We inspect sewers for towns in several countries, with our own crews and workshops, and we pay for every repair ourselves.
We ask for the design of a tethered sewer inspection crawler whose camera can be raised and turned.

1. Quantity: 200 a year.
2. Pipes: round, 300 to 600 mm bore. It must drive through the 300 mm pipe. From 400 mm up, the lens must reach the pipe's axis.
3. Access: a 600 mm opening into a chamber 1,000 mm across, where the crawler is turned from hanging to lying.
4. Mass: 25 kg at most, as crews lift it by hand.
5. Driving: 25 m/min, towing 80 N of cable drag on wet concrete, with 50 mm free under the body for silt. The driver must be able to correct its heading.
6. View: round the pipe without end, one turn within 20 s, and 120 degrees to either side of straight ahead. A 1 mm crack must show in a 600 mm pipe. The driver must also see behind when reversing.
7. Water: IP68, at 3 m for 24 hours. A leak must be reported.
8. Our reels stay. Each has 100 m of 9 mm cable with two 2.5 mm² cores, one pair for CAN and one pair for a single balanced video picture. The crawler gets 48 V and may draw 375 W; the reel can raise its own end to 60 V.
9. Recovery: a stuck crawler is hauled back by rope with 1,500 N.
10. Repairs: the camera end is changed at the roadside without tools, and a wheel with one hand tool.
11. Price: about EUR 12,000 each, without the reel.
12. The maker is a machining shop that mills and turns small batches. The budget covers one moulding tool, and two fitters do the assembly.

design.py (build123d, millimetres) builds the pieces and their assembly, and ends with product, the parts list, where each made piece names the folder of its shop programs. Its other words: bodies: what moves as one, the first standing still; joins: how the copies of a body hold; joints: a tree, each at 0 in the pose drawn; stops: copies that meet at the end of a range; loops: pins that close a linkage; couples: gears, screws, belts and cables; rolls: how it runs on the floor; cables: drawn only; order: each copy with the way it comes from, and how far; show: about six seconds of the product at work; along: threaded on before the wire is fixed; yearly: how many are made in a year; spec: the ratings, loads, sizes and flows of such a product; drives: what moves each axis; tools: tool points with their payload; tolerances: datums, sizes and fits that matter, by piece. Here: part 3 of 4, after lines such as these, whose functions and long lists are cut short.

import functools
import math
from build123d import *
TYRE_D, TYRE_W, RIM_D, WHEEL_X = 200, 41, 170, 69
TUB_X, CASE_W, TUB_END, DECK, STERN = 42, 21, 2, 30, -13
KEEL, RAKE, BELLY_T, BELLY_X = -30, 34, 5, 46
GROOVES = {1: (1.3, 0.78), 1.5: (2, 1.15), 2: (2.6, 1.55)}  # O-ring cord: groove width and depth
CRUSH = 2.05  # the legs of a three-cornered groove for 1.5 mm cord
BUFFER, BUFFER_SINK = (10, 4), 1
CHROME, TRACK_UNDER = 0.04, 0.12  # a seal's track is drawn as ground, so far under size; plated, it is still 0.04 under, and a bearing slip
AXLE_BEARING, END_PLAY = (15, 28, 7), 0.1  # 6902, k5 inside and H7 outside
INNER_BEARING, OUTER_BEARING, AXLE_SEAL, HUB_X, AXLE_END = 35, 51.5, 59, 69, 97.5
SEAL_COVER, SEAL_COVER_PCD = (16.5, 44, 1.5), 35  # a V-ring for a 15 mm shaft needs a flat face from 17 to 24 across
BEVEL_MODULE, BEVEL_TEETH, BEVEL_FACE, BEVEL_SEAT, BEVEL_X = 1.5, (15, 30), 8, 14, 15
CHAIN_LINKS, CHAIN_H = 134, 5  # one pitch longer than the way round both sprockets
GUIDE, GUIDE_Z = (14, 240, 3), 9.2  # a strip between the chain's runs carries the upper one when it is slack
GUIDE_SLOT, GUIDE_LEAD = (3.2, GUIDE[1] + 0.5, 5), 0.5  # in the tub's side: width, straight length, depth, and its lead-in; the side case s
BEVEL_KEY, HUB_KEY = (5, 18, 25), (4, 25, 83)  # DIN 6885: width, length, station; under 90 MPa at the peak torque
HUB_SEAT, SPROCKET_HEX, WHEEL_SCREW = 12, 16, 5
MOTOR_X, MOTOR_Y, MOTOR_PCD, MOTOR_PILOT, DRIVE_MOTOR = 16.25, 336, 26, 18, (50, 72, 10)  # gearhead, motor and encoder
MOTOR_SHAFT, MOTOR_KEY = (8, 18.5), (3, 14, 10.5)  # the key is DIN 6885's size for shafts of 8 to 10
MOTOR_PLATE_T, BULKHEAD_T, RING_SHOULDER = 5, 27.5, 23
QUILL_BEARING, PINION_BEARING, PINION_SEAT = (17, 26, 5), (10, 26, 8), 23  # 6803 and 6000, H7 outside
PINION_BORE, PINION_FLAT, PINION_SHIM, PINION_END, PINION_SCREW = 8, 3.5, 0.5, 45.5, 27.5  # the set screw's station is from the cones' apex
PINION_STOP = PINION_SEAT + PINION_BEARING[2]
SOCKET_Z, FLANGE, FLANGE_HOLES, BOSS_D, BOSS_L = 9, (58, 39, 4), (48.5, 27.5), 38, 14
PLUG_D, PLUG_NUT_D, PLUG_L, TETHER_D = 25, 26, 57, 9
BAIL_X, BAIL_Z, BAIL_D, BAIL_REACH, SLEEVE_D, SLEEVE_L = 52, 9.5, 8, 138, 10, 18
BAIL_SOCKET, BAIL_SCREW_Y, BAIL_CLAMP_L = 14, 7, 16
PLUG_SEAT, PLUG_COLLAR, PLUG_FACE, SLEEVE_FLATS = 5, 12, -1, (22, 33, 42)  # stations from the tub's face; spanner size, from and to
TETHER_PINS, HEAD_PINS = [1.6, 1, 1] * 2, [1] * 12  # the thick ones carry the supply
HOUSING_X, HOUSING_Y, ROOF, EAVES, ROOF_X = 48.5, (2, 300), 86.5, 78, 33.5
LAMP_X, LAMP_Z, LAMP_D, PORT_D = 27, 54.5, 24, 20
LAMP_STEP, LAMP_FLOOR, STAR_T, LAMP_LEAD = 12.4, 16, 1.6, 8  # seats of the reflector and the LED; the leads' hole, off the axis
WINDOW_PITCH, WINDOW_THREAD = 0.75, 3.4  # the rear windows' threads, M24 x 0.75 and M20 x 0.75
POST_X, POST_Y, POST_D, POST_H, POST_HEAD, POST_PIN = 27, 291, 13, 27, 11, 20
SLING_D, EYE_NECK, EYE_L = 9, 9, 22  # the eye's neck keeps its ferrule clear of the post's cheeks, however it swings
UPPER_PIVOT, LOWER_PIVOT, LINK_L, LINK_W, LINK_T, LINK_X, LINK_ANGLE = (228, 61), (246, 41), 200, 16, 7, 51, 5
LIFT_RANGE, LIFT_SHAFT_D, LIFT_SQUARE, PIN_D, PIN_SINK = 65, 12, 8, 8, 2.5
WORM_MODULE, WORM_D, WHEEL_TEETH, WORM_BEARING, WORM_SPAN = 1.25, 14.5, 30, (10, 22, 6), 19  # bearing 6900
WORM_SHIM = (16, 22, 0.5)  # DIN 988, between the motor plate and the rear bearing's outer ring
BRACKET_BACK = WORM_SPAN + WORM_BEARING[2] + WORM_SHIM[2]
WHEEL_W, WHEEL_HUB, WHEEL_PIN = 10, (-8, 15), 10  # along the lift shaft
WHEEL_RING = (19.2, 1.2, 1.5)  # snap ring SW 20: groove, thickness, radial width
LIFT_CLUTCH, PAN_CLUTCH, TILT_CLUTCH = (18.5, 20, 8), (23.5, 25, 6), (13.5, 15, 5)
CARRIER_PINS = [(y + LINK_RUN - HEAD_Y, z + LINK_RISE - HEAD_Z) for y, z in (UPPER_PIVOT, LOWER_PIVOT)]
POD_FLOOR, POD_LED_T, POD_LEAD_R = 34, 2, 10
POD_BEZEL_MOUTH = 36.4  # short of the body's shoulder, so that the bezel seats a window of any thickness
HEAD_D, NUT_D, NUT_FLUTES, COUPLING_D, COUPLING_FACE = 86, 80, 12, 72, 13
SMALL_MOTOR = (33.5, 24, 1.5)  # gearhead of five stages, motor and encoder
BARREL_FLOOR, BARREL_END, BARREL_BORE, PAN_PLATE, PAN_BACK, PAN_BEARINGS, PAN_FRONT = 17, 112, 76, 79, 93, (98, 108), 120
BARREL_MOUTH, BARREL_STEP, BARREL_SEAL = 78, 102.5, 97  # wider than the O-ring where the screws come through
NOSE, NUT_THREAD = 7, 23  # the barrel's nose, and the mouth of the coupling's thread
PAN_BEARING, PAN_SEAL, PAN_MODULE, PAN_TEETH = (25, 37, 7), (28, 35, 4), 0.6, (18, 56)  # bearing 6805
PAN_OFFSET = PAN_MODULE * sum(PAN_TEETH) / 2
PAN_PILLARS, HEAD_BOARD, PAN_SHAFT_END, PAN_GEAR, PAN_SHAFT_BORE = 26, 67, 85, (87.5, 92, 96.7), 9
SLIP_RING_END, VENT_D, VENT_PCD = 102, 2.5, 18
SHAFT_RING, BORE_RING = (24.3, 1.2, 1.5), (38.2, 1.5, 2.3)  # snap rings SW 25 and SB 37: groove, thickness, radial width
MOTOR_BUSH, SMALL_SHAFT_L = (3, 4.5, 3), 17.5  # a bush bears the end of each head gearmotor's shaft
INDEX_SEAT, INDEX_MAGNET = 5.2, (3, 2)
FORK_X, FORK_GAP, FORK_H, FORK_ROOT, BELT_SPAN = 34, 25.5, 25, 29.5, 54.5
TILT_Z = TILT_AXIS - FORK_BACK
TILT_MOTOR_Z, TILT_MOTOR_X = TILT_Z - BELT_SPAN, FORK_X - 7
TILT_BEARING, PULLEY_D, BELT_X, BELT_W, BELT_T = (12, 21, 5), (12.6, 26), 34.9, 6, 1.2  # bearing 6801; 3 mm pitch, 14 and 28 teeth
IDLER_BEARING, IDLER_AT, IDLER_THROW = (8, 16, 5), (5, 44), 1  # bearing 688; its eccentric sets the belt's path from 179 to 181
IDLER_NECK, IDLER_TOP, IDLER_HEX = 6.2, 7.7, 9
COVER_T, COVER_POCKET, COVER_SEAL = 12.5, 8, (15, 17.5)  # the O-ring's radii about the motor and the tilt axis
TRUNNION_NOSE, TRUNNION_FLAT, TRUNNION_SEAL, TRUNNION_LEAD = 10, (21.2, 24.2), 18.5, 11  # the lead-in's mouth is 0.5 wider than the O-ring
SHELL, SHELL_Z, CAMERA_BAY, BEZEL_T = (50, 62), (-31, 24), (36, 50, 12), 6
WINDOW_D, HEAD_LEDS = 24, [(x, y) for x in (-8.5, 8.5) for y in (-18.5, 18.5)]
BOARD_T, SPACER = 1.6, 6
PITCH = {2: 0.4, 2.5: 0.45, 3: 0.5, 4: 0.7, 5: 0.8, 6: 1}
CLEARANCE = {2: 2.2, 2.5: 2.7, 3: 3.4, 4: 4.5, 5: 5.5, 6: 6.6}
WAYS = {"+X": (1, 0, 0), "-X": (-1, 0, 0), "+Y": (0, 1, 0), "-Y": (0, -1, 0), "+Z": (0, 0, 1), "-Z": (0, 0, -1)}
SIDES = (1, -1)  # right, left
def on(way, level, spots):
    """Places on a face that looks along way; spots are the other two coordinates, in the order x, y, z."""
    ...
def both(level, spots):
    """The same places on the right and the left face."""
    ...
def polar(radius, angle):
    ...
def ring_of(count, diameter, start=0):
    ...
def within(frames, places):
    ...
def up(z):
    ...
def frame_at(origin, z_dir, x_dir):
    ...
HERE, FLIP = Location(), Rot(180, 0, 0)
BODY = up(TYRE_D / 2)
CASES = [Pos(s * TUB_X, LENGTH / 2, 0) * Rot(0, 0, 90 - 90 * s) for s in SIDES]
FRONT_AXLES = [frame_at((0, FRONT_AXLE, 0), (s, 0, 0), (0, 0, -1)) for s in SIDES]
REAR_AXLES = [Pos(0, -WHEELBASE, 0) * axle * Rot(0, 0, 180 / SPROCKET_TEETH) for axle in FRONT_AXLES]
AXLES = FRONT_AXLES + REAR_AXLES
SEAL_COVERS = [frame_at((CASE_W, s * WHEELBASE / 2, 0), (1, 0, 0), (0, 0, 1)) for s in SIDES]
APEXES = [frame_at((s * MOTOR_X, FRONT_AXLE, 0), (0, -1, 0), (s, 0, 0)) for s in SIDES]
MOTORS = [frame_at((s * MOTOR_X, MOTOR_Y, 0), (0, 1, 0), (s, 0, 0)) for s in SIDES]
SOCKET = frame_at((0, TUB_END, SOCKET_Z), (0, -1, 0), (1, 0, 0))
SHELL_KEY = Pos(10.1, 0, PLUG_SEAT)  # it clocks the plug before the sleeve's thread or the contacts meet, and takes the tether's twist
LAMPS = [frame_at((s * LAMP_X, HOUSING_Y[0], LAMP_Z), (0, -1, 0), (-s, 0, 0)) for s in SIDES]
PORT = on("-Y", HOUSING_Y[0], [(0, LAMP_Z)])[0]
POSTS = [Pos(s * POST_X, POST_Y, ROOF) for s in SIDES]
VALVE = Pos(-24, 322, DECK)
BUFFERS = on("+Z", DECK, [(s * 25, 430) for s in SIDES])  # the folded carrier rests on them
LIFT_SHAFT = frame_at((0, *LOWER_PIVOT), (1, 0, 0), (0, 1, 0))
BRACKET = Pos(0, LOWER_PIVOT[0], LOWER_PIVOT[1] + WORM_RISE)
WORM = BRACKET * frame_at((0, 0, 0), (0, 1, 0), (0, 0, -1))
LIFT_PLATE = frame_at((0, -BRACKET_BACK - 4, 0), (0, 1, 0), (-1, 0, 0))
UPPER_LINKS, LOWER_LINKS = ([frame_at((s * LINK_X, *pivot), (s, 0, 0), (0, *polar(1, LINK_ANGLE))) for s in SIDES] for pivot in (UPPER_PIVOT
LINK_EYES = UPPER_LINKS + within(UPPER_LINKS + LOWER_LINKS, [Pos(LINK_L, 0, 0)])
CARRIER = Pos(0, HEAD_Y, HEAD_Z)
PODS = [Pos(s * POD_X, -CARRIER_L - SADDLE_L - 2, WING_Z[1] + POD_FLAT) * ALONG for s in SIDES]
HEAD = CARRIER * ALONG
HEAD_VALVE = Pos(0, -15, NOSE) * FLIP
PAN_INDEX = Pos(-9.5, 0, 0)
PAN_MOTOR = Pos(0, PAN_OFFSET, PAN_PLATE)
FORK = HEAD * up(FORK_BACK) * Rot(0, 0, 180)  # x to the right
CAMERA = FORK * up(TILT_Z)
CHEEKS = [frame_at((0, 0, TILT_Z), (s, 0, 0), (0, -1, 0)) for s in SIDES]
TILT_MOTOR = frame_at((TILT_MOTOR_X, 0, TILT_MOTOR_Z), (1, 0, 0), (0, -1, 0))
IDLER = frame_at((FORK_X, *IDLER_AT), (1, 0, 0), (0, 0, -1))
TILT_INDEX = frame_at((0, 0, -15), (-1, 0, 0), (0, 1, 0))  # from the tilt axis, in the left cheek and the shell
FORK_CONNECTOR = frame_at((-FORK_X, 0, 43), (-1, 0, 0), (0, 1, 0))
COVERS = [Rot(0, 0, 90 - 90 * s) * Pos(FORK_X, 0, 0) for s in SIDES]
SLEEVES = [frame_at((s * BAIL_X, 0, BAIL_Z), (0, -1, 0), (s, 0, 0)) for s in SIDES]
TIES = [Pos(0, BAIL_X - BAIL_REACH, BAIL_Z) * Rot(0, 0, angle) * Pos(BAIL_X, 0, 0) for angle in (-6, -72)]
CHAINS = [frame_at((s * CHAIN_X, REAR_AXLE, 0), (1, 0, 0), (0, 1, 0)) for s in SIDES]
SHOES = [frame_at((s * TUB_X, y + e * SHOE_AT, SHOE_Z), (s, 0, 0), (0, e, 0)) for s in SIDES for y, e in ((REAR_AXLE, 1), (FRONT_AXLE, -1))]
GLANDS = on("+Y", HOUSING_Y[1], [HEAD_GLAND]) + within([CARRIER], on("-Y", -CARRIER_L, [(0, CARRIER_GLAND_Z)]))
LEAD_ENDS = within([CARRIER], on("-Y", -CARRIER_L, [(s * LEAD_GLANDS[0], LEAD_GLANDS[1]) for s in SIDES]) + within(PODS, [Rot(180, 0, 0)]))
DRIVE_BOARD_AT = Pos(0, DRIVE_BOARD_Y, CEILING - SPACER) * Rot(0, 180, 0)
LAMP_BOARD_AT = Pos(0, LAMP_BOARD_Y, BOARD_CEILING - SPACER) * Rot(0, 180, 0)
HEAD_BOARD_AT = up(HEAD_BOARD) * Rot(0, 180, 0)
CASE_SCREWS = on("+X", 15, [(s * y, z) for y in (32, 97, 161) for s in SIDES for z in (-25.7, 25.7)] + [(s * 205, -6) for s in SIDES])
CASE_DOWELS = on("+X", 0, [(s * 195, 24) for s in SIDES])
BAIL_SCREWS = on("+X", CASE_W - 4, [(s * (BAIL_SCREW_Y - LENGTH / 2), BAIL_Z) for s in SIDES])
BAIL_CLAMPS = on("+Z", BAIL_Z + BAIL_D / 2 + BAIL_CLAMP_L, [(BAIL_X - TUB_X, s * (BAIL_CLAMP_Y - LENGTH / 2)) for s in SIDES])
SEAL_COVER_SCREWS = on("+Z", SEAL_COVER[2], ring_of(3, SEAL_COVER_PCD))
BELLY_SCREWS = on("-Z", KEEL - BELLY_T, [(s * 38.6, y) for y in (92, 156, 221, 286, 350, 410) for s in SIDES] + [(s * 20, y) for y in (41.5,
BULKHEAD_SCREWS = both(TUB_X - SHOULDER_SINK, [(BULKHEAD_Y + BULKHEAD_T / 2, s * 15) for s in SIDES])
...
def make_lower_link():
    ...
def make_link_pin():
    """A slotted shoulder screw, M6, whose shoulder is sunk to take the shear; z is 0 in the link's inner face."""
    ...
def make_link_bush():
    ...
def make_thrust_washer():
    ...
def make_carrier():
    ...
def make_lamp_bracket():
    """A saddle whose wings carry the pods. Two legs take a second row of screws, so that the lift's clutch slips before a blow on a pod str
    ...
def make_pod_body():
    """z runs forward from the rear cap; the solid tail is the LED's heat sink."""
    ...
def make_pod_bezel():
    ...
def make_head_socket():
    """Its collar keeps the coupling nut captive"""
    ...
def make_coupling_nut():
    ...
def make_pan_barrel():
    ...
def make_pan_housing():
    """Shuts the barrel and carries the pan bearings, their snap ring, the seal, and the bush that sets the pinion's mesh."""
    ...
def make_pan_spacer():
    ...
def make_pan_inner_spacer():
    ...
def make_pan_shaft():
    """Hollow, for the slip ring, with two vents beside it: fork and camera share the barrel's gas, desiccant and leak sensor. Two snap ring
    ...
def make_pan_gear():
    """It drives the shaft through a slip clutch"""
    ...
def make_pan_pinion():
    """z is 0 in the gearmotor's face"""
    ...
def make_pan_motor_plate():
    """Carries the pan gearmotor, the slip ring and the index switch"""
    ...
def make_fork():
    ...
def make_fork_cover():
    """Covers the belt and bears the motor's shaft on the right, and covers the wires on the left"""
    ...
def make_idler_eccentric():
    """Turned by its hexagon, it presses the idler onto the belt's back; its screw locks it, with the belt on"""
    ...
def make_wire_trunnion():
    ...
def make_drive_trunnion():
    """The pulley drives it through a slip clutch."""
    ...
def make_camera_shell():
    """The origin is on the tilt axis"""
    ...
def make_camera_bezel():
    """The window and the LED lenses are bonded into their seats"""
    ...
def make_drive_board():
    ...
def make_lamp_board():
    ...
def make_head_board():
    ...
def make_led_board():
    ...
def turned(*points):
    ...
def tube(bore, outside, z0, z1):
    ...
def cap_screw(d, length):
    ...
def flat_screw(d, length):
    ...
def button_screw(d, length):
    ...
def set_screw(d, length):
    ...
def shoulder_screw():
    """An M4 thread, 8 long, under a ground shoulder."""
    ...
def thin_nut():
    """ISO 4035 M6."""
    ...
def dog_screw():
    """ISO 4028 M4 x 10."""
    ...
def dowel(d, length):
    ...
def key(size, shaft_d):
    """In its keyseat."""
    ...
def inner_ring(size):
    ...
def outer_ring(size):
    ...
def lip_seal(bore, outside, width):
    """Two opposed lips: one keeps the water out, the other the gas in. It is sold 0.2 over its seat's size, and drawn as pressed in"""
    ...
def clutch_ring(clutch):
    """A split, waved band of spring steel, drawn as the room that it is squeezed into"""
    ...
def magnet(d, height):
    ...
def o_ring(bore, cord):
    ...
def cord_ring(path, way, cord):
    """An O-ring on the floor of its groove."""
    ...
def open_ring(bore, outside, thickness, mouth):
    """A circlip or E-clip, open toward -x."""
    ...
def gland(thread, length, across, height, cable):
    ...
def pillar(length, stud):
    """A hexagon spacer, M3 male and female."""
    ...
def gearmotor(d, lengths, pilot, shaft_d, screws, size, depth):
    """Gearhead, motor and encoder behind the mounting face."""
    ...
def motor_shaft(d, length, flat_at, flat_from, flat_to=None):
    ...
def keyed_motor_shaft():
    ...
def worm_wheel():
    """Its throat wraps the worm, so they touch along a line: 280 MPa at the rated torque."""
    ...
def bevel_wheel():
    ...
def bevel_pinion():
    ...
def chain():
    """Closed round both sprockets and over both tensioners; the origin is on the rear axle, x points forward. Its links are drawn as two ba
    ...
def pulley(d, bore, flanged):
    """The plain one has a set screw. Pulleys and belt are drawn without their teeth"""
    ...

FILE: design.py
def belt_run(more):
    """The line round both pulleys and under the idler, so much outside the belt's inner face."""
    wheels = [(Vector(0, TILT_MOTOR_Z), PULLEY_D[0] / 2 + more), (Vector(*IDLER_AT), more - BELT_T - IDLER_BEARING[1] / 2), (Vector(0, TILT_Z), PULLEY_D[1] / 2 + more)]
    spans = []
    for (a, radius_a), (b, radius_b) in zip(wheels, wheels[1:] + wheels[:1]):
        out = (b - a).normalized().rotate(Axis.Z, -math.degrees(math.acos((radius_a - radius_b) / (b - a).length)))
        spans.append(Edge.make_line(a + out * radius_a, b + out * radius_b))
    return Wire(spans + [Edge.make_tangent_arc(a @ 1, a % 1, b @ 0) for a, b in zip(spans, spans[1:] + spans[:1])])


def belt():
    with BuildPart() as part:
        extrude(Plane.YZ.offset(BELT_X) * Face(belt_run(BELT_T), [belt_run(0)]), amount=BELT_W, dir=WAYS["+X"])
    return part.part


def v_ring():
    """Type A, 4.5 wide as fitted; z is 0 in the face that its lip runs on."""
    bore = AXLE_BEARING[0] - TRACK_UNDER
    return turned((bore, 1.2), (16.4, 1.2), (20.6, -0.15), (21.2, 0.4), (16.8, 1.9), (21, 1.9), (21, 4.5), (bore, 4.5))


def slip_ring():
    with BuildPart() as part:
        revolve(half_section((0, PAN_PLATE - 2), (24, PAN_PLATE - 2), (24, PAN_PLATE), (12.5, PAN_PLATE), (12.5, SLIP_RING_END), (6.06, SLIP_RING_END),
                             (6.06, SLIP_RING_END - 6), (0, SLIP_RING_END - 6)), Axis.Z)
        holes(SLIP_RING_SCREWS, *plain(CLEARANCE[2], 2))
    return part.part


def insert(bore, length, contacts, pcd, pins, lug=0):
    """A connector's insulator; its pins or sockets look along +z from z = 0. A lug clocks it; where that lies further back, a flange follows it."""
    with BuildPart() as part:
        add(tube(0, bore - 0.1, -length, 0))
        extrude(racetrack(Plane.XY.offset(-lug), (bore / 2 - 1, 0), (bore / 2, 0), 0.95), amount=1.9, dir=WAYS["-Z"])
        if lug:
            add(tube(0, bore + 3, -lug - 2.8, -lug - 1.9))
        for size, spot in zip(contacts, ring_of(len(contacts), pcd)):
            if pins:
                add(Solid.make_cylinder(size / 2, 4, Plane((*spot, 0))))
            else:
                holes(on("+Z", 0, [spot]), *plain(size + 0.04, 4.5))
    return part.part


def star_led():
    """Its leads come up through one of the six notches, to the pads on its face."""
    face = STAR_T - LAMP_FLOOR
    with BuildPart() as part:
        revolve(half_section((0, -LAMP_FLOOR), (20, -LAMP_FLOOR), (20, face), (7.5, face), (7.5, face + 2), (5.5, face + 2), (4.5, face + 3.7), (2.5, face + 4.6), (0, face + 4.8)), Axis.Z)
        holes(on("+Z", face, ring_of(6, 18.6)), *plain(4.4, STAR_T))
    return part.part

def pod_led():
    face = POD_FLOOR + POD_LED_T
    with BuildPart() as part:
        revolve(half_section((0, POD_FLOOR), (32, POD_FLOOR), (32, face), (13, face), (13, face + 0.8), (0, face + 0.8)), Axis.Z)
        holes(POD_LED_SCREWS, *plain(CLEARANCE[2], POD_LED_T))
        holes(on("+Z", face, [(0, POD_LEAD_R + 0.4)]), *plain(5.2, POD_LED_T))  # for the leads
    return part.part


def rear_camera():
    return turned((0, -20), (18.8, -20), (18.8, -4.9 - CRUSH), (19 - 2 * CRUSH, -5), (14.2, -5), (14.2, -7.5), (7.5, -7.5), (7.5, -5.3), (4.5, -5.3), (3, -6.3), (0, -6.3))


def rear_camera_leds():
    with BuildPart() as part:
        add(tube(11, 12.2, -7.5, -7.1))
        with PolarLocations(5.8, 9):
            add(turned((0, -7.5), (2.4, -7.5), (2.4, -5.4, 0.7), (0, -5.4)))
    return part.part


def zoom_camera():
    back = SHELL_Z[0] + 6
    with BuildPart() as part:
        extrude(rounded(Plane.XY.offset(back), (-15, 15), (-15, 15), 3), amount=36, dir=WAYS["+Z"])
        extrude(rounded(Plane.XY.offset(back), (-5, 5), (-23.5, 23.5), 2), amount=2.5, dir=WAYS["+Z"])
        revolve(half_section((0, 0), (19.5, 0), (19.5, 26), (16, 26), (12, 24.5), (0, 25.5)), Axis.Z)
        holes(CAMERA_SCREWS, *plain(CLEARANCE[2], 2.5))
    return part.part


def limit_switch():
    with BuildPart() as part:
        extrude(rounded(Plane.XY, (-11, 0), (-3, 3), 0.5), amount=4.5, dir=WAYS["-Z"])
        holes(LIMIT_SCREW, *plain(CLEARANCE[2], 4.5))
    return part.part


def fill_valve():
    with BuildPart() as part:
        revolve(half_section((3, -8), (8, -8), (8, 6), (9.5, 6), (9.5, 16, 1.5), (0, 16), (0, 12), (3, 12)), Axis.Z)
        extrude(Face(hexagon(0, 12).outer_wire(), [Wire.make_circle(1.5)]), amount=4, dir=WAYS["+Z"])
    return part.part


def pad(width, length, thickness, radius):
    with BuildPart() as part:
        extrude(rounded(Plane.XY, (-width / 2, width / 2), (-length / 2, length / 2), radius), amount=thickness, dir=WAYS["+Z"])
    return part.part


def sling_eye():
    """A swaged eye terminal; the origin is on its pin, and the rope leaves along -y."""
    with BuildPart() as part:
        extrude(racetrack(Plane.YZ, (0, 0), (2 - EYE_NECK, 0), 4.4), amount=2.1, both=True)
        add(Solid.make_cylinder(SLING_D / 2 + 0.8, EYE_L - EYE_NECK, Plane((0, -EYE_NECK, 0), z_dir=WAYS["-Y"])))
        holes(on("+X", 3, [(0, 0)]), *plain(4.6, 6))
        holes(on("-Y", -EYE_L, [(0, 0)]), *plain(SLING_D, 10))
    return part.part


def sling():
    lying, ends = ROOF + SLING_D / 2 + 0.3, [Vector(s * POST_X, POST_Y - EYE_L, ROOF + POST_PIN) for s in SIDES]
    between = [(19, 215, lying + 7), (15.5, 150, lying + 0.5), (18.5, 95, lying), (5, 52, lying), (-19, 33, lying), (-46, 49, lying), (-61, 88, lying), (-62, 130, lying), (-50, 200, lying + 6)]
    line = Edge.make_spline([ends[0], *map(Vector, between), ends[1]], tangents=[Vector(0, -1, 0), Vector(0, 1, 0)])
    swaged = [end + Vector(0, 10, 0) for end in ends]
    with BuildPart() as part:
        sweep(disc(Plane(swaged[0], z_dir=WAYS["-Y"]), SLING_D), Wire([Edge.make_line(swaged[0], ends[0]), line, Edge.make_line(ends[1], swaged[1])]))
    return part.part


def cable_tie():
    """Round the bail, at the origin, and the tether that lies on it."""
    loop = lambda more: racetrack(Plane.XZ.offset(2.4), (0, 0), (0, (BAIL_D + TETHER_D) / 2), BAIL_D / 2 + more, TETHER_D / 2 + 0.3 + more).outer_wire()
    with BuildPart() as part:
        extrude(Face(loop(1.2), [loop(0)]), amount=4.8, dir=WAYS["+Y"])
        with Locations((-7.6, 0, 9)):
            Box(5, 7, 6)
    return part.part


# ---------------------------------------------------------------- assembly
def at(places, part, z=0):
    """Copies of a part, at places in the chassis' frame, each moved along its own z."""
    return [BODY * place * up(z) * part for place in (places if isinstance(places, list) else [places])]


if __name__ == "__main__":
    axle_inner, axle_outer = inner_ring(AXLE_BEARING), outer_ring(AXLE_BEARING)
    small_motor, small_shaft = gearmotor(16, SMALL_MOTOR, (5.97, 1.5), 3, TILT_MOTOR_SCREWS, 2, 4), motor_shaft(3, SMALL_SHAFT_L, 1.25, 4.5, 13)
    small_motors = [HEAD * PAN_MOTOR * Rot(0, 0, 90), FORK * TILT_MOTOR]
    small_shafts = [HEAD * PAN_MOTOR, FORK * TILT_MOTOR]
    worm_bearings = [WORM * up(WORM_SPAN), WORM * up(-WORM_SPAN - WORM_BEARING[2])]
    pan_bearings = [HEAD * up(z) for z in PAN_BEARINGS]
    lift_ends = [frame_at((0, *LOWER_PIVOT), (s, 0, 0), (0, 1, 0)) for s in SIDES]
    pods, plug_face = within([CARRIER], PODS), SOCKET * up(PLUG_FACE)
    motor_bushes = [HEAD * Pos(0, PAN_OFFSET, PAN_BACK), FORK * TILT_MOTOR * up(FORK_X + COVER_POCKET - TILT_MOTOR_X)]
    index_switches = [HEAD * PAN_INDEX * up(PAN_PLATE + 3.5), CAMERA * TILT_INDEX * up(FORK_GAP + 1.5)]
    index_magnets = [HEAD * PAN_INDEX * up(PAN_SHAFT_END) * FLIP, CAMERA * TILT_INDEX * up(SHELL[0] / 2 - 0.5)]
    cheeks, board_screws = within([FORK], CHEEKS), within([DRIVE_BOARD_AT], DRIVE_SCREWS) + within([LAMP_BOARD_AT], LAMP_SCREWS)
    assembly = Compound(children=[
        *at(HERE, make_chassis()),  # Chassis
        *at(CASES, make_side_case()),  # Side case
        *at(CASES, cord_ring(case_path(), "+X", 2)),  # Side case O-ring
        *at(within(CASES, CASE_SCREWS), cap_screw(3, 20)),  # Side case screw
        *at(within(CASES, CASE_DOWELS), dowel(3, 10), -6),  # Side case dowel
        *at(within(CASES, [Pos(GUIDE[0] / 2 - GUIDE_SLOT[2], 0, GUIDE_Z)]), pad(*GUIDE, 1)),  # Chain guide
        *at(SHOES, make_chain_tensioner()),  # Chain tensioner
        *at(within(SHOES, SHOE_SCREWS), button_screw(6, 12)),  # Chain tensioner screw
        *at(HERE, make_belly_plate()),  # Belly plate
        *at(HERE, cord_ring(belly_path(), "-Z", 1.5)),  # Belly O-ring
        *at(BELLY_SCREWS, flat_screw(3, 10)),  # Belly screw
        *at(Pos(0, 150, KEEL), pad(40, 50, 6, 4)),  # Desiccant pack
        *at(within(BUFFERS, [FLIP]), turned((0, -BUFFER[1]), (BUFFER[0] - 1.6, -BUFFER[1]), (BUFFER[0], 0), (0, 0)), BUFFER_SINK),  # Carrier buffer
        *at(VALVE, fill_valve()),  # Fill valve
        *at(HERE, make_bulkhead()),  # Motor bulkhead
        *at(BULKHEAD_SCREWS, shoulder_screw()),  # Bulkhead screw
        *at(HERE, make_drive_motor_plate()),  # Drive motor plate
        *at(MOTOR_PLATE_SCREWS, cap_screw(3, 10)),  # Drive motor plate screw
        *at(MOTOR_PLATE_DOWELS, dowel(3, 10), -6),  # Drive motor plate dowel
        *at(MOTORS, gearmotor(32, DRIVE_MOTOR, (MOTOR_PILOT - 0.03, 2), MOTOR_SHAFT[0], MOTOR_SCREWS, 3, 6)),  # Drive gearmotor
        *at(MOTORS, keyed_motor_shaft()),  # Drive gearmotor shaft
        *at(MOTORS, key(MOTOR_KEY, MOTOR_SHAFT[0])),  # Drive gearmotor key
        *at(within(MOTORS, MOTOR_SCREWS), cap_screw(3, 6)),  # Drive gearmotor screw
        *at(MOTORS, make_pinion_shaft()),  # Pinion shaft
        *at(MOTORS, inner_ring(QUILL_BEARING), MOTOR_PLATE_T),  # Quill bearing inner ring
        *at(MOTORS, outer_ring(QUILL_BEARING), MOTOR_PLATE_T),  # Quill bearing outer ring
        *at(MOTORS, inner_ring(PINION_BEARING), PINION_SEAT),  # Pinion bearing inner ring
        *at(MOTORS, outer_ring(PINION_BEARING), PINION_SEAT),  # Pinion bearing outer ring
        *at(MOTORS, tube(PINION_BORE + 0.1, 14, 0, PINION_SHIM), PINION_STOP),  # Pinion shim
        *at(APEXES, bevel_pinion()),  # Bevel pinion
        *at(within(APEXES, on("+X", 7.5, [(0, PINION_SCREW)])), set_screw(3, 4)),  # Bevel pinion set screw
        *at(FRONT_AXLES, bevel_wheel(), MOTOR_X),  # Bevel wheel
        *at(FRONT_AXLES, key(BEVEL_KEY, BEVEL_SEAT)),  # Bevel wheel key
        *at(FRONT_AXLES, open_ring(12, 23, 1.3, (10.5, 14)), BEVEL_X - 1.3),  # Bevel wheel clip
        *at(FRONT_AXLES, make_front_axle()),  # Front axle
        *at(REAR_AXLES, make_rear_axle()),  # Rear axle
        *at(AXLES, axle_inner, INNER_BEARING),  # Axle bearing inner ring
        *at(AXLES, axle_inner, OUTER_BEARING),  # Axle bearing inner ring
        *at(AXLES, axle_outer, INNER_BEARING),  # Axle bearing outer ring
        *at(AXLES, axle_outer, OUTER_BEARING),  # Axle bearing outer ring
        *at(AXLES, make_sprocket(), TUB_X),  # Sprocket
        *at(CHAINS, chain()),  # Chain
        *at(AXLES, lip_seal(15, 24, 4), AXLE_SEAL),  # Axle seal
        *at(within(CASES, SEAL_COVERS), make_seal_cover()),  # Seal cover
        *at(within(within(CASES, SEAL_COVERS), SEAL_COVER_SCREWS), button_screw(3, 6)),  # Seal cover screw
        *at(AXLES, v_ring(), TUB_X + CASE_W + SEAL_COVER[2]),  # Axle V-ring
        *at(AXLES, key(HUB_KEY, HUB_SEAT)),  # Hub key
        *at(AXLES, make_wheel_hub(), WHEEL_X),  # Wheel hub
        *at(AXLES, make_rim(), WHEEL_X),  # Rim
        *at(AXLES, make_tyre(), WHEEL_X),  # Tyre
        *at(within(within(AXLES, [up(WHEEL_X)]), HUB_SCREWS), cap_screw(5, 12)),  # Rim screw
        *at(AXLES, tube(5.3, 15, 0, 1.2), AXLE_END + 0.5),  # Wheel washer
        *at(AXLES, cap_screw(WHEEL_SCREW, 12), AXLE_END + 1.7),  # Wheel screw
        *at(SOCKET, make_tether_socket()),  # Tether socket
        *at(SOCKET, o_ring(19.7, 1.5), -4),  # Tether socket O-ring
        *at(plug_face, insert(16, 12, TETHER_PINS, 7, True, lug=4.1)),  # Tether socket insert
        *at(SOCKET * SHELL_KEY, dowel(2, 10), -3.2),  # Tether socket dowel
        *at(within([SOCKET], SOCKET_SCREWS), cap_screw(3, 10)),  # Tether socket screw
        *at(SOCKET, make_plug_body()),  # Plug body
        *at(SOCKET, o_ring(13.7, 1.5), 2),  # Plug O-ring
        *at(plug_face * FLIP, insert(11, 10, TETHER_PINS, 7, False)),  # Plug insert
        *at(SOCKET, make_plug_sleeve()),  # Plug sleeve
        *at(SOCKET, tube(TETHER_D, 14, 44, PLUG_L - 1.8)),  # Tether grommet
        *at(SOCKET, make_plug_nut()),  # Plug nut
        *at(SLEEVES, make_bail_sleeve()),  # Bail sleeve
        *at(Pos(0, BAIL_SOCKET, BAIL_Z), make_bail()),  # Bail
        *at([case * place for case, place in zip(CASES, BAIL_SCREWS)], cap_screw(4, 16)),  # Bail screw
        *at([case * place for case, place in zip(CASES, BAIL_CLAMPS)], set_screw(6, BAIL_CLAMP_L)),  # Bail set screw
        *at(TIES, cable_tie()),  # Cable tie
        *at(DRIVE_BOARD_AT, make_drive_board()),  # Drive board
        *at(DRIVE_BOARD_AT * Pos(0, 12, -SPACER), pad(40, 70, SPACER, 2)),  # Gap pad
        *at(LAMP_BOARD_AT, make_lamp_board()),  # Lamp board
        *at(board_screws, pillar(SPACER, 5), -BOARD_T - SPACER),  # Board spacer
        *at(board_screws + within([HEAD * HEAD_BOARD_AT], on("+Z", BOARD_T, PILLARS)), cap_screw(3, 5)),  # Board screw
        *at(HERE, make_housing()),  # Upper housing
        *at(HERE, cord_ring(housing_path(), "+Z", 2)),  # Housing O-ring
        *at(HOUSING_SCREWS, cap_screw(4, 16)),  # Housing screw
        *at(TOE_SCREWS, cap_screw(4, 12)),  # Housing toe screw
        *at(LAMPS, star_led()),  # Rear LED
        *at(LAMPS, make_rear_reflector()),  # Rear reflector
        *at(LAMPS, o_ring(20.3, 1.5), -5.6),  # Rear lamp O-ring
        *at(LAMPS, tube(0, LAMP_D - 1.2, -5, -3)),  # Rear lamp window
        *at(LAMPS, make_lamp_ring()),  # Rear lamp ring
        *at(PORT, rear_camera()),  # Rear camera
        *at(PORT, rear_camera_leds()),  # Rear camera LED ring
        *at(PORT, o_ring(16.3, 1.5), -5.6),  # Rear camera O-ring
        *at(PORT, tube(0, PORT_D - 1.2, -5, -3)),  # Rear camera window
        *at(PORT, make_port_ring()),  # Rear camera ring
        *at(POSTS, make_sling_post()),  # Sling post
        *at(POSTS, thin_nut()),  # Sling post nut
        *at(within(POSTS, on("+X", -6, [(0, POST_PIN)])), dowel(4, 12)),  # Sling pin
        *at(POSTS, sling_eye(), POST_PIN),  # Sling eye
        *at(HERE, sling()),  # Sling
        *at(GLANDS, gland(12, 8, 15, 22, 6)),  # Head cable gland
        *at(BRACKET, make_worm_bracket()),  # Worm bracket
        *at(within([BRACKET], BRACKET_SCREWS), cap_screw(4, 12)),  # Worm bracket screw
        *at(WORM, make_worm()),  # Worm
        *at(within([WORM], on("+X", 4.5, [(0, -14)])), set_screw(3, 3)),  # Worm set screw
        *at(worm_bearings, inner_ring(WORM_BEARING)),  # Worm bearing inner ring
        *at(worm_bearings, outer_ring(WORM_BEARING)),  # Worm bearing outer ring
        *at(WORM, tube(*WORM_SHIM[:2], 0, WORM_SHIM[2]), -BRACKET_BACK),  # Worm shim
        *at(BRACKET * LIFT_PLATE, make_lift_motor_plate()),  # Lift motor plate
        *at(within([BRACKET * LIFT_PLATE], LIFT_PLATE_SCREWS), cap_screw(3, 10)),  # Lift motor plate screw
        *at(BRACKET * LIFT_PLATE, gearmotor(24, (34, 36, 8), (13.97, 2), 4, LIFT_MOTOR_SCREWS, 2, 4)),  # Lift gearmotor
        *at(WORM, motor_shaft(4, 17, 1.5, 8), LIFT_PLATE.position.Y),  # Lift gearmotor shaft
        *at(within([BRACKET * LIFT_PLATE], LIFT_MOTOR_SCREWS) + within([HEAD * PAN_MOTOR], PAN_MOTOR_SCREWS), cap_screw(2, 5)),  # Gearmotor screw
        *at(within([BRACKET], LIMITS), limit_switch()),  # Limit switch
        *at(within(within([BRACKET], LIMITS), LIMIT_SCREW), cap_screw(2, 8)),  # Limit switch screw
        *at(LIFT_SHAFT, worm_wheel()),  # Worm wheel
        *at(LIFT_SHAFT, make_worm_wheel_hub()),  # Worm wheel hub
        *at(LIFT_SHAFT, clutch_ring(LIFT_CLUTCH)),  # Lift tolerance ring
        *at(LIFT_SHAFT, open_ring(WHEEL_RING[0], WHEEL_RING[0] + 2 * WHEEL_RING[2], WHEEL_RING[1], (2, 3)), WHEEL_W / 2),  # Worm wheel circlip
        *at(within([LIFT_SHAFT], LIMIT_MAGNET), magnet(4, 2), -2),  # Limit magnet
        *at(within([LIFT_SHAFT], on("+Y", -10, [(0, WHEEL_PIN)])), turned((1.6, 0), (4.04, 0, 0.4), (4.04, 20, 0.4), (1.6, 20))),  # Worm wheel pin
        *at(LIFT_SHAFT, make_lift_shaft()),  # Lift shaft
        *at(lift_ends, tube(LIFT_SHAFT_D + 0.03, 14.03, 0, 10), HOUSING_X - 13.5),  # Lift shaft bush
        *at(lift_ends, lip_seal(12, 18, 3), HOUSING_X - 3.5),  # Lift shaft seal
        *at(LOWER_LINKS, make_thrust_washer()),  # Thrust washer
        *at(LOWER_LINKS, make_lower_link()),  # Lower link
        *at(LOWER_LINKS, tube(4.3, 12, 0, 1), LINK_T),  # Lift shaft washer
        *at(LOWER_LINKS, button_screw(4, 10), LINK_T + 1),  # Lift shaft screw
        *at(UPPER_LINKS, make_upper_link()),  # Upper link
        *at(LINK_EYES, make_link_bush()),  # Link bush
        *at(LINK_EYES, make_link_pin()),  # Link pin
        *at(CARRIER, make_carrier()),  # Head carrier
        *at(HEAD, o_ring(60, 1.5), -0.4),  # Carrier O-ring
        *at(LEAD_ENDS, gland(8, 5, 10, 12, 4)),  # Lamp lead gland
        *at(CARRIER, make_lamp_bracket()),  # Lamp bracket
        *at(within([CARRIER], SADDLE_SCREWS), cap_screw(4, 25)),  # Lamp bracket screw
        *at(pods, make_pod_body()),  # Pod body
        *at(within(pods, POD_SCREWS), flat_screw(4, 12)),  # Pod screw
        *at(pods, pod_led()),  # Pod LED
        *at(within(pods, POD_LED_SCREWS), cap_screw(2, 6)),  # Pod LED screw
        *at(pods, turned((13.2, 36), (14.8, 36), (26, 41.4), (33.8, 44.6), (33.8, 45.9), (31.5, 45.9), (24.5, 41.8))),  # Pod reflector
        *at(pods, o_ring(36, 1.5), 45.55),  # Pod O-ring
        *at(pods, tube(0, 40, 46, 49)),  # Pod window
        *at(pods, make_pod_bezel()),  # Pod bezel
        *at(HEAD, make_head_socket()),  # Head socket
        *at(HEAD, insert(20, 5.5, HEAD_PINS, 13, False), 6.5),  # Head socket insert
        *at(HEAD, o_ring(62, 1.5), COUPLING_FACE - 0.4),  # Head socket O-ring
        *at(within([HEAD], HEAD_SOCKET_SCREWS), cap_screw(3, 12)),  # Head socket screw
        *at(HEAD * DOWEL, dowel(3, 20), -13),  # Head dowel
        *at(HEAD, make_coupling_nut()),  # Coupling nut
        *at(HEAD, make_pan_barrel()),  # Pan barrel
        *at(HEAD * up(NOSE) * FLIP, insert(20, 9, HEAD_PINS, 13, True)),  # Head plug insert
        *at(HEAD * HEAD_VALVE, set_screw(5, 10)),  # Head fill valve
        *at(HEAD * Pos(21, 0, BARREL_FLOOR), pad(12, 20, 5, 3)),  # Head desiccant pack
        *at(within([HEAD], BARREL_SCREWS), flat_screw(3, 10)),  # Pan barrel screw
        *at(HEAD, make_pan_housing()),  # Pan housing
        *at(HEAD, o_ring(72.9, 2), BARREL_SEAL + GROOVES[2][0] / 2),  # Pan housing O-ring
        *at(HEAD, lip_seal(*PAN_SEAL), PAN_FRONT - 4.5),  # Pan seal
        *at(pan_bearings, inner_ring(PAN_BEARING)),  # Pan bearing inner ring
        *at(pan_bearings, outer_ring(PAN_BEARING)),  # Pan bearing outer ring
        *at(HEAD, make_pan_spacer(), PAN_BEARINGS[0] + PAN_BEARING[2]),  # Pan bearing spacer
        *at(HEAD, make_pan_inner_spacer(), PAN_BEARINGS[0] + PAN_BEARING[2]),  # Pan inner spacer
        *at(HEAD, open_ring(BORE_RING[0] - 2 * BORE_RING[2], *BORE_RING[:2], (6, 8)), PAN_BEARINGS[0] - BORE_RING[1]),  # Pan circlip
        *at(HEAD, make_pan_shaft()),  # Pan shaft
        *at([HEAD * up(z) for z in (PAN_BEARINGS[0], PAN_GEAR[0])], open_ring(SHAFT_RING[0], SHAFT_RING[0] + 2 * SHAFT_RING[2], SHAFT_RING[1], (2, 3)), -SHAFT_RING[1]),  # Pan shaft circlip
        *at(HEAD, clutch_ring(PAN_CLUTCH), (PAN_GEAR[0] + PAN_GEAR[2]) / 2),  # Pan tolerance ring
        *at(HEAD, make_pan_gear()),  # Pan gear
        *at(motor_bushes, tube(MOTOR_BUSH[0] + 0.03, MOTOR_BUSH[1] + 0.03, 0, MOTOR_BUSH[2])),  # Motor shaft bush
        *at(index_switches, pad(4, 3, 1.6, 0.3)),  # Index sensor
        *at(index_magnets, magnet(*INDEX_MAGNET), -INDEX_MAGNET[1]),  # Index magnet
        *at(within([HEAD], on("-Z", PAN_BACK, PILLARS)), pillar(PAN_BACK - PAN_PLATE - 4, 5)),  # Motor plate spacer
        *at(HEAD, make_pan_motor_plate()),  # Pan motor plate
        *at(small_motors, small_motor),  # Head gearmotor

        *at(small_shafts, small_shaft),  # Head gearmotor shaft
        *at(HEAD * PAN_MOTOR, make_pan_pinion()),  # Pan pinion
        *at(within([HEAD * PAN_MOTOR], on("+X", 4.25, [(0, 6.4)])), set_screw(2, 3)),  # Pan pinion set screw
        *at(HEAD, slip_ring()),  # Slip ring
        *at(HEAD, tube(0, 6, -5.95, 8), SLIP_RING_END),  # Slip ring rotor
        *at(HEAD, tube(5.9, PAN_SHAFT_BORE + 0.2, 2.5, 7.5), SLIP_RING_END),  # Slip ring sleeve
        *at(within([HEAD], SLIP_RING_SCREWS), cap_screw(2, 5)),  # Slip ring screw
        *at(within([HEAD], on("-Z", PAN_PLATE, PILLARS)), pillar(PAN_PLATE - HEAD_BOARD, 8)),  # Head board spacer
        *at(HEAD * HEAD_BOARD_AT, make_head_board()),  # Head board
        *at(FORK, make_fork()),  # Fork
        *at(FORK, o_ring(34, 1.5), 4.4),  # Fork O-ring
        *at(within([FORK], FORK_SCREWS), flat_screw(3, 10)),  # Fork screw
        *at(within([FORK * TILT_MOTOR], TILT_MOTOR_SCREWS), cap_screw(2, 8)),  # Tilt gearmotor screw
        *at(FORK * TILT_MOTOR, pulley(PULLEY_D[0], 3.02, False), BELT_X - TILT_MOTOR_X),  # Tilt motor pulley
        *at(within([FORK * TILT_MOTOR * up(BELT_X - TILT_MOTOR_X)], PULLEY_SCREW), set_screw(3, 3)),  # Tilt pulley set screw
        *at(cheeks[0], pulley(PULLEY_D[1], TILT_CLUTCH[1], True), BELT_X),  # Tilt pulley
        *at(cheeks[0], clutch_ring(TILT_CLUTCH), BELT_X + BELT_W / 2),  # Tilt tolerance ring
        *at(FORK, belt()),  # Tilt belt
        *at(FORK * IDLER, make_idler_eccentric()),  # Idler eccentric
        *at(FORK * IDLER, inner_ring(IDLER_BEARING), IDLER_NECK - IDLER_BEARING[2]),  # Idler bearing inner ring
        *at(FORK * IDLER, outer_ring(IDLER_BEARING), IDLER_NECK - IDLER_BEARING[2]),  # Idler bearing outer ring
        *at(within([FORK * IDLER], IDLER_SCREW), flat_screw(2.5, 12)),  # Idler screw
        *at(within(cheeks, [up(FORK_X - TILT_BEARING[2] - 0.3) * FLIP]), lip_seal(12, 18, 3)),  # Tilt seal
        *at(cheeks, inner_ring(TILT_BEARING), FORK_X - TILT_BEARING[2]),  # Tilt bearing inner ring
        *at(cheeks, outer_ring(TILT_BEARING), FORK_X - TILT_BEARING[2]),  # Tilt bearing outer ring
        *at(cheeks[0], make_drive_trunnion()),  # Drive trunnion
        *at(cheeks[1], make_wire_trunnion()),  # Wire trunnion
        *at(cheeks, o_ring(8.4, 1), TRUNNION_SEAL + GROOVES[1][0] / 2),  # Trunnion O-ring
        *at(within([CAMERA], TRUNNION_SCREWS), set_screw(2.5, 6)),  # Trunnion set screw
        *at(within([FORK], STOP_SCREW), dog_screw()),  # Tilt stop screw
        *at(FORK * FORK_CONNECTOR, pad(7, 14, 4, 0.5)),  # Fork connector
        *at(within([FORK], COVERS), make_fork_cover()),  # Fork cover
        *at(within([FORK], COVERS), cord_ring(cover_path(), "+X", 1.5)),  # Fork cover O-ring
        *at(within(within([FORK], COVERS), COVER_SCREWS), cap_screw(2.5, 6)),  # Fork cover screw
        *at(CAMERA, make_camera_shell()),  # Camera shell
        *at(CAMERA, zoom_camera()),  # Zoom camera
        *at(within([CAMERA], CAMERA_SCREWS), cap_screw(2, 5)),  # Zoom camera screw
        *at(CAMERA, cord_ring(bezel_path(), "-Z", 1.5)),  # Camera O-ring
        *at(CAMERA, make_camera_bezel()),  # Camera bezel
        *at(within([CAMERA], BEZEL_SCREWS), cap_screw(2.5, 8)),  # Camera bezel screw
        *at(CAMERA, tube(0, WINDOW_D, 3, 5.5), SHELL_Z[1]),  # Camera window
        *at(within([CAMERA], on("+Z", SHELL_Z[1] + 3, HEAD_LEDS)), tube(0, 8, 0, 2.5)),  # LED lens
        *at(CAMERA, make_led_board(), SHELL_Z[1] - BOARD_T),  # LED board
        *at(within([CAMERA], LED_BOARD_SCREWS), cap_screw(2, 4)),  # LED board screw
    ])


# ---------------------------------------------------------------- product
def point(place, x=0, y=0, z=0):
    return [round(v, 3) for v in (BODY * place * Pos(x, y, z)).position]


def thread(male, d, pitch, place, z0, z1):
    return {"male": male, "d": d, "pitch": pitch, "from": list((place * up(z0)).position), "to": list((place * up(z1)).position)}


def made(name, material, finish, *threads):
    return {name: {"folder": name.lower().replace(" ", "_"), "material": material, "finish": finish, **({"threads": list(threads)} if threads else {})}}


def bought(names, what, finish="stainless steel", **more):
    return {name: {"bought": what, "finish": finish, **more} for name in names.split(", ")}


def rubber(names, what, **more):
    return bought(names, what, "black rubber", material="rubber NBR", **more)


def glass(names, what):
    return bought(names, what, "clear", material="glass")


def fastener(names, what, **more):
    """Headed screws are class A4-80. All screws, the link pins and the sling posts go in with medium thread locker."""
    return bought(names, what, material=ACID_PROOF, **more)


def face_threads(screws, d, depth):
    return [thread(False, d, PITCH[d], Pos(place.position.X, place.position.Y), 0, -depth) for place in screws]


def spacer(name, length, stud):
    return bought(name, f"hexagon spacer M3 x {length}, male and female", "brass", material="brass C360",
                  threads=[thread(True, 3, 0.5, HERE, 0, -stud), thread(False, 3, 0.5, HERE, length, length - 5)])


def n(name, *numbers):
    """Copies by their numbers."""
    return [f"{name}-{k}" for k in numbers]


def first(name, count, start=0):
    return n(name, *range(start + 1, start + count + 1))


def one(*names, k=1):
    return [f"{name}-{k}" for name in names]


def rings(name, *numbers):
    return n(f"{name} bearing inner ring", *numbers) + n(f"{name} bearing outer ring", *numbers)


def joined(how, a, b, *numbers):
    """Joins between copies of a and b; a number stands for both, a pair for each."""
    return [[f"{a}-{k[0]}", f"{b}-{k[1]}", how] for k in [k if isinstance(k, tuple) else (k, k) for k in numbers or (1,)]]


def hinge(name, on_body, moves, place, axis, **more):
    return {"name": name, "type": "hinge", "on": on_body, "moves": moves, "at": point(place), "axis": list(WAYS[axis]), **more}


def put(copies, way=None, travel=40, **more):
    return {"put": [copies] if isinstance(copies, str) else copies, **({"from": list(WAYS[way]), "travel": travel} if way else {}), **more}


def put_along(copy, way, travel=20):
    return {"put": [copy], "from": [round(v, 4) for v in way], "travel": travel}


def group(name, *steps):
    return {"group": name, "steps": list(steps)}


def cable(d, finish, *stops):
    """Through (body, point) stops; at each it heads from the stop before to the stop after."""
    spots = [Vector(p) for _, p in stops]
    heading = lambda k: sum(((b - a).normalized() for a, b in zip(spots[max(k - 1, 0):k + 1], spots[max(k - 1, 0) + 1:k + 2])), Vector()).normalized()
    return {"d": d, "finish": finish, "through": [[body, list(spots[k]), [round(v, 3) for v in heading(k)]] for k, (body, _) in enumerate(stops)]}


def via(body, place, *spots):
    return [(body, point(place, *spot)) for spot in spots]


def round_bail(*spots):
    """The rope's hitch: angle along the bail's bow, how far outside the rod, and how far above it."""
    return via("chassis", Pos(0, BAIL_X - BAIL_REACH, BAIL_Z), *[(*polar(BAIL_X + out, angle), rise) for angle, out, rise in spots])


def plugged(body, place, socket, rise=4):
    """From a board's socket straight up."""
    return via(body, place, (*socket, BOARD_T + 5), (*socket, BOARD_T + 5 + rise))


ALUMINIUM, STAINLESS, ACID_PROOF = "aluminium 6061-T6", "stainless steel 303", "stainless steel 316"
BLUE_GREY, BLACK, BRIGHT = "#565f7a anodised", "#26262a anodised", "aluminium"
HAND = {1: "right", 2: "left"}
OUT, IN = {1: "+X", 2: "-X"}, {1: "-X", 2: "+X"}
WHEELS = {1: "right front wheel", 2: "left front wheel", 3: "right rear wheel", 4: "left rear wheel"}
TRUNNIONS = {1: "Drive trunnion-1", 2: "Wire trunnion-1"}
CLUTCHES = {"Lift": ("Worm wheel hub", "Worm wheel"), "Pan": ("Pan shaft", "Pan gear"), "Tilt": ("Drive trunnion", "Tilt pulley")}
AXLE_COPIES = dict(zip(WHEELS, n("Front axle", 1, 2) + n("Rear axle", 1, 2)))

pieces = {
    **made("Chassis", ALUMINIUM, "#454b5e anodised"),
    **made("Side case", ALUMINIUM, "#73727e anodised"),
    **made("Belly plate", "stainless steel 304", "stainless steel"),
    **made("Seal cover", ACID_PROOF, "stainless steel"),
    **made("Motor bulkhead", ALUMINIUM, BRIGHT),
    **made("Drive motor plate", ALUMINIUM, BRIGHT),
    **made("Pinion shaft", "alloy steel 42CrMo4", "blackened steel"),
    **made("Front axle", ACID_PROOF, "stainless steel"),
    **made("Rear axle", ACID_PROOF, "stainless steel"),
    **made("Sprocket", "case-hardening steel 16MnCr5", "blackened steel"),
    **made("Chain tensioner", "phosphor bronze", "bronze"),
    **made("Wheel hub", STAINLESS, "stainless steel"),
    **made("Rim", ALUMINIUM, "#6e6a66 anodised"),
    **made("Tyre", "rubber NR", "black rubber"),
    **made("Tether socket", STAINLESS, "stainless steel", thread(False, 24, 1.5, HERE, FLANGE[2] + BOSS_L, 8)),
    **made("Plug body", STAINLESS, "stainless steel", thread(True, 18, 1, HERE, 44, PLUG_L - 3)),
    **made("Plug sleeve", STAINLESS, "stainless steel", thread(True, 24, 1.5, HERE, PLUG_COLLAR, 18)),
    **made("Plug nut", STAINLESS, "stainless steel", thread(False, 18, 1, HERE, 44.5, PLUG_L - 5)),
    **made("Bail", ACID_PROOF, "stainless steel"),
    **made("Bail sleeve", STAINLESS, "stainless steel"),
    **made("Upper housing", ALUMINIUM, BLUE_GREY, *[thread(False, LAMP_D, WINDOW_PITCH, place, 0, -WINDOW_THREAD) for place in LAMPS], thread(False, PORT_D, WINDOW_PITCH, PORT, 0, -WINDOW_THREAD),
           *[thread(False, 6, 1, place, 0, -11) for place in POSTS], *[thread(False, 6, 1, place, 0, -9.5) for place in both(HOUSING_X - PIN_SINK, [UPPER_PIVOT])]),
    **made("Rear reflector", ALUMINIUM, "polished aluminium"),
    **made("Rear lamp ring", ALUMINIUM, BRIGHT, thread(True, LAMP_D, WINDOW_PITCH, HERE, 0, -3)),
    **made("Rear camera ring", ALUMINIUM, BLACK, thread(True, PORT_D, WINDOW_PITCH, HERE, 0, -3)),
    **made("Sling post", STAINLESS, "stainless steel", thread(True, 6, 1, HERE, 5, -9)),
    **made("Worm", "alloy steel 42CrMo4", "steel"),
    **made("Worm wheel hub", STAINLESS, "stainless steel"),
    **made("Worm bracket", ALUMINIUM, BRIGHT),
    **made("Lift motor plate", ALUMINIUM, BRIGHT),
    **made("Lift shaft", "stainless steel 420", "stainless steel"),
    **made("Thrust washer", "acetal (POM)", "black plastic"),
    **made("Upper link", ALUMINIUM, "#3a383c anodised"),
    **made("Lower link", ALUMINIUM, "#3a383c anodised"),
    **made("Link pin", STAINLESS, "stainless steel", thread(True, 6, 1, up(HOUSING_X - LINK_X - PIN_SINK), -2, -8)),
    **made("Link bush", "acetal (POM)", "black plastic"),
    **made("Head carrier", ALUMINIUM, "#3a383c anodised", *[thread(False, 6, 1, place, 0, -8) for place in both(HOUSING_X - PIN_SINK, CARRIER_PINS)]),
    **made("Lamp bracket", ALUMINIUM, "#55504e anodised"),
    **made("Pod body", ALUMINIUM, BRIGHT, thread(True, 42, 1, HERE, 38, 44.8)),
    **made("Pod bezel", ALUMINIUM, "#5b8bb8 anodised", thread(False, 42, 1, HERE, POD_BEZEL_MOUTH, 44)),
    **made("Head socket", ALUMINIUM, BRIGHT),
    **made("Coupling nut", ALUMINIUM, BLACK, thread(False, COUPLING_D, 1.5, HERE, NUT_THREAD, COUPLING_FACE + 2)),
    **made("Pan barrel", ALUMINIUM, BLACK, thread(True, COUPLING_D, 1.5, HERE, COUPLING_FACE, 24.5)),
    **made("Pan housing", ALUMINIUM, BRIGHT),
    **made("Pan bearing spacer", ALUMINIUM, BRIGHT),
    **made("Pan inner spacer", ALUMINIUM, BRIGHT),
    **made("Pan shaft", ACID_PROOF, "stainless steel"),
    **made("Pan gear", "brass C360", "brass"),
    **made("Pan pinion", STAINLESS, "stainless steel"),
    **made("Pan motor plate", ALUMINIUM, BRIGHT),
    **made("Fork", ALUMINIUM, BLACK),
    **made("Fork cover", ALUMINIUM, BLACK),
    **made("Idler eccentric", STAINLESS, "stainless steel"),
    **made("Drive trunnion", ACID_PROOF, "stainless steel"),
    **made("Wire trunnion", ACID_PROOF, "stainless steel"),
    **made("Camera shell", ALUMINIUM, BLACK),
    **made("Camera bezel", ALUMINIUM, BLACK),
    **made("Drive board", "FR4", "green plastic"),
    **made("Lamp board", "FR4", "green plastic"),
    **made("Head board", "FR4", "green plastic"),
    **made("LED board", "FR4", "white plastic"),
    **bought("Drive gearmotor", "DC gear motor 32 mm, 48 V 80 W 10700 rpm, planetary 111:1, keyed shaft, with encoder", "black paint", grams=580, threads=face_threads(MOTOR_SCREWS, 3, 6)),
    **bought("Drive gearmotor shaft", "DC gear motor 32 mm, 48 V 80 W 10700 rpm, planetary 111:1, keyed shaft, with encoder", "steel", grams=12),
    **bought("Lift gearmotor", "DC gear motor 24 mm, 12 V 15 W 10600 rpm, planetary 370:1, with encoder", "black paint", grams=175, threads=face_threads(LIFT_MOTOR_SCREWS, 2, 4)),
    **bought("Lift gearmotor shaft", "DC gear motor 24 mm, 12 V 15 W 10600 rpm, planetary 370:1, with encoder", "steel", grams=3),
    **bought("Head gearmotor", "DC gear motor 16 mm, 12 V 1.5 W 8000 rpm, planetary 592:1, with encoder", "steel", grams=58, threads=face_threads(TILT_MOTOR_SCREWS, 2, 4)),
    **bought("Head gearmotor shaft", "DC gear motor 16 mm, 12 V 1.5 W 8000 rpm, planetary 592:1, with encoder", "steel", grams=1),
    **bought("Bevel pinion", "hardened bevel gear, module 1.5, 15 teeth, D bore 8", "blackened steel", material="case-hardening steel 16MnCr5",
             threads=[thread(False, 3, 0.5, on("+X", 8.5, [(0, PINION_SCREW)])[0], 0, -5)]),
    **bought("Bevel wheel", "hardened bevel gear, module 1.5, 30 teeth, bore 14 with keyway", "blackened steel", material="case-hardening steel 16MnCr5"),
    **bought("Chain", f"roller chain ISO 606 04B-1, {CHAIN_LINKS} links", "steel", grams=100),
    **bought("Worm wheel", "throated worm wheel, module 1.25, 30 teeth, bore 20, for a one-start right-hand worm of 14.5", "bronze", material="phosphor bronze"),
    **bought("Lift tolerance ring", "tolerance ring 18.5 x 20 x 8, slips at 17 N m", grams=1, flexible=True),
    **bought("Pan tolerance ring", "tolerance ring 23.5 x 25 x 6, slips at 1.4 N m", grams=1, flexible=True),
    **bought("Tilt tolerance ring", "tolerance ring 13.5 x 15 x 5, slips at 0.9 N m", grams=0.4, flexible=True),
    **bought("Tilt motor pulley", "timing pulley 3GT, 14 teeth, no flanges, bore 3", BRIGHT, material=ALUMINIUM, threads=[thread(False, 3, 0.5, PULLEY_SCREW[0], 2, -2.7)]),
    **bought("Tilt pulley", "timing pulley 3GT, 28 teeth, bore 15", BRIGHT, material=ALUMINIUM),
    **bought("Tilt belt", "timing belt 3GT, 180 x 6", "black rubber", material="rubber CR"),  # 60 N at the peak torque, of 120 N allowed
    **bought("Idler bearing inner ring, Idler bearing outer ring", "BEARING 688", "steel"),
    **bought("Axle bearing inner ring, Axle bearing outer ring", "BEARING 6902", "steel"),
    **bought("Pinion bearing inner ring, Pinion bearing outer ring", "BEARING 6000", "steel"),
    **bought("Quill bearing inner ring, Quill bearing outer ring", "BEARING 6803", "steel"),
    **bought("Pinion shim", "shim ring DIN 988 8 x 14 x 0.5", "steel", material="steel DC01"),  # chosen by thickness to set the bevels' mesh
    **bought("Chain guide", "nylon wear strip 14 x 3 x 240", "white plastic", material="PA6"),
    **bought("Gap pad", "thermal gap pad 40 x 70 x 7, 3 W/mK, self-adhesive", "grey rubber", material="rubber", grams=40),  # drawn as squeezed to 6
    **rubber("Carrier buffer", "FOOT 10x4"),
    **bought("Worm bearing inner ring, Worm bearing outer ring", "BEARING 6900", "steel"),
    **bought("Worm shim", "shim ring DIN 988 16 x 22 x 0.5", "steel", material="steel DC01"),  # chosen by thickness to leave the worm 0.05 to 0.1 of end play
    **bought("Pan bearing inner ring, Pan bearing outer ring", "BEARING 6805", "steel"),
    **bought("Tilt bearing inner ring, Tilt bearing outer ring", "BEARING 6801", "steel"),
    **bought("Lift shaft bush", "polymer plain bush 12 x 14 x 10", "grey plastic", material="acetal (POM)"),
    **bought("Motor shaft bush", "polymer plain bush 3 x 4.5 x 3", "grey plastic", material="acetal (POM)"),
    **bought("Slip ring", "capsule slip ring 12.5 mm, 12 ways of 2 A", "black plastic", grams=9),
    **bought("Slip ring rotor", "capsule slip ring 12.5 mm, 12 ways of 2 A", "black plastic", grams=1),
    **bought("Slip ring sleeve", "silicone tube 6 x 9, 5 long", "white rubber", material="silicone"),  # turns the rotor without binding it, and pulls out with it
    **bought("Fork connector", "micro plug and socket, 12 ways of 1 A, keyed", "white plastic", grams=1),  # the plug passes through the pan shaft
    **bought("Zoom camera", "zoom camera block 10x, 1920 x 1080, 12 V 2.5 W", "black plastic", grams=75),
    **bought("Rear camera", "bullet camera 19 mm, 1920 x 1080, 12 V 1 W", "black plastic", grams=9),
    **bought("Rear camera LED ring", "bullet camera 19 mm, 1920 x 1080, 12 V 1 W", "chrome"),
    **bought("Rear LED", "LED 3 W on a 20 mm aluminium star", "#f2e39a plastic", grams=2),
    **bought("Pod LED", "COB LED module 12 V 20 W, with thermal pad, dims itself from 45 C, to nothing at 55 C", "#f2e39a plastic", grams=5),
    **bought("Pod reflector", "LED reflector 34 x 10", "chrome", material="PC"),
    **bought("Limit switch", "Hall limit switch 3.3 V, flange mount", "black plastic", grams=1),  # nothing touches it: the magnet passes at 1 mm
    **bought("Limit magnet", "MAGNET 4x2", "nickel"),
    **bought("Index sensor", "Hall sensor DRV5033 3.3 V, with leads", "black plastic", grams=0.2),
    **bought("Index magnet", "MAGNET 3x2", "nickel"),
    **bought("Tether socket insert", "connector insert 16 mm, 2 pins of 13 A and 4 of 5 A", "black plastic", grams=3),
    **bought("Plug insert", "connector insert 11 mm, 2 sockets of 13 A and 4 of 5 A", "black plastic", grams=2),  # the live side: nothing can be touched
    **bought("Head socket insert", "connector insert 20 mm, 12 sockets of 3 A", "black plastic", grams=4),
    **bought("Head plug insert", "connector insert 20 mm, 12 pins of 3 A", "black plastic", grams=5),
    **bought("Fill valve", "Schrader tank valve M8 x 1 with bonded seal and cap", "brass", grams=9, threads=[thread(True, 8, 1, HERE, 0, -8)]),
    **bought("Desiccant pack", "silica gel pack 10 g, self-adhesive", "white plastic", grams=10),
    **bought("Head fill valve", "flush check valve M5 x 10, with thread seal", grams=1, threads=[thread(True, 5, 0.8, HERE, 0, -10)]),
    **bought("Head desiccant pack", "silica gel pack 1 g, self-adhesive", "white plastic", grams=1),
    **bought("Head cable gland", "GLAND M12", "nickel"),
    **bought("Lamp lead gland", "brass cable gland M8 x 1, IP68", "#3a383c paint", grams=5, threads=[thread(True, 8, 1, HERE, 0, -5)]),
    **bought("Sling", "wire rope sling 5 mm in a 9 mm PVC sleeve, with swaged eyes", "#7c2b26 plastic", grams=85),
    **bought("Sling eye", "wire rope sling 5 mm in a 9 mm PVC sleeve, with swaged eyes", grams=9),
    **bought("Cable tie", "cable tie 4.8 mm", "white plastic", material="PA6", flexible=True),
    **glass("Rear lamp window", "toughened glass disc 22.8 x 2"),
    **glass("Rear camera window", "toughened glass disc 18.8 x 2"),
    **glass("Pod window", "toughened glass disc 40 x 3"),
    **glass("Camera window", "sapphire window 24 x 2.5"),
    **glass("LED lens", "glass lens 8 x 2.5"),
    **rubber("Axle seal", "double-acting lip shaft seal 15 x 24 x 4"),
    **rubber("Axle V-ring", "V-ring VA-14, for shafts of 13.5 to 15.5"),
    **rubber("Lift shaft seal, Tilt seal", "double-acting lip shaft seal 12 x 18 x 3"),
    **rubber("Pan seal", "double-acting lip shaft seal 28 x 35 x 4"),
    **rubber("Tether grommet", "gland sealing ring 9 x 14"),
    **rubber("Side case O-ring", "NBR O-ring 265 x 2, laid in its groove"),
    **rubber("Belly O-ring", "NBR O-ring 278 x 1.5, laid in its groove"),
    **rubber("Housing O-ring", "NBR O-ring 210 x 2, laid in its groove"),
    **rubber("Fork cover O-ring", "NBR O-ring 65 x 1.5, laid in its groove"),
    **rubber("Camera O-ring", "NBR O-ring 50 x 1.5, laid in its groove"),
    **rubber("Tether socket O-ring", "ORING 19.7x1.5"),
    **rubber("Plug O-ring", "ORING 13.7x1.5"),
    **rubber("Rear lamp O-ring", "ORING 20.3x1.5"),
    **rubber("Rear camera O-ring", "ORING 16.3x1.5"),
    **rubber("Pod O-ring", "ORING 36x1.5"),
    **rubber("Carrier O-ring", "ORING 60x1.5"),
    **rubber("Head socket O-ring", "ORING 62x1.5"),
    **rubber("Pan housing O-ring", "ORING 72.9x2"),
    **rubber("Fork O-ring", "ORING 34x1.5"),
    **rubber("Trunnion O-ring", "ORING 8.4x1"),
    **spacer("Board spacer", SPACER, 5),
    **spacer("Motor plate spacer", PAN_BACK - PAN_PLATE - 4, 5),
    **spacer("Head board spacer", PAN_PLATE - HEAD_BOARD, 8),
    **bought("Bevel wheel key", "parallel key DIN 6885 A 5 x 5 x 18", "steel", material="steel C45"),
    **bought("Drive gearmotor key", "parallel key DIN 6885 A 3 x 3 x 14", "steel", material="steel C45"),
    **fastener("Hub key", "parallel key DIN 6885 A 4 x 4 x 25"),
    **bought("Bevel wheel clip", "DIN6799 12", "blackened steel"),
    **bought("Worm wheel circlip", "external snap ring SW 20, without lugs", "blackened steel", material="spring steel", flexible=True),
    **bought("Pan circlip", "internal snap ring SB 37, without lugs", "blackened steel", material="spring steel", flexible=True),
    **bought("Pan shaft circlip", "external snap ring SW 25, without lugs", "blackened steel", material="spring steel", flexible=True),
    **fastener("Wheel washer", "wide washer ISO 7093 M5"),
    **fastener("Lift shaft washer", "wide washer ISO 7093 M4"),
    **fastener("Sling pin", "ISO2338 4x12"),
    **bought("Worm wheel pin", "coiled spring pin ISO 8748 4 x 20", "blackened steel", material="spring steel"),  # 4.3 across before it is driven in
    **fastener("Side case dowel, Drive motor plate dowel", "ISO2338 3x10"),
    **fastener("Head dowel", "ISO2338 3x20"),
    **fastener("Tether socket dowel", "ISO2338 2x10"),
    **fastener("Sling post nut", "ISO4035 M6"),
    **fastener("LED board screw", "ISO4762 M2x4"),
    **fastener("Gearmotor screw, Slip ring screw, Zoom camera screw", "ISO4762 M2x5"),
    **fastener("Pod LED screw", "ISO4762 M2x6"),
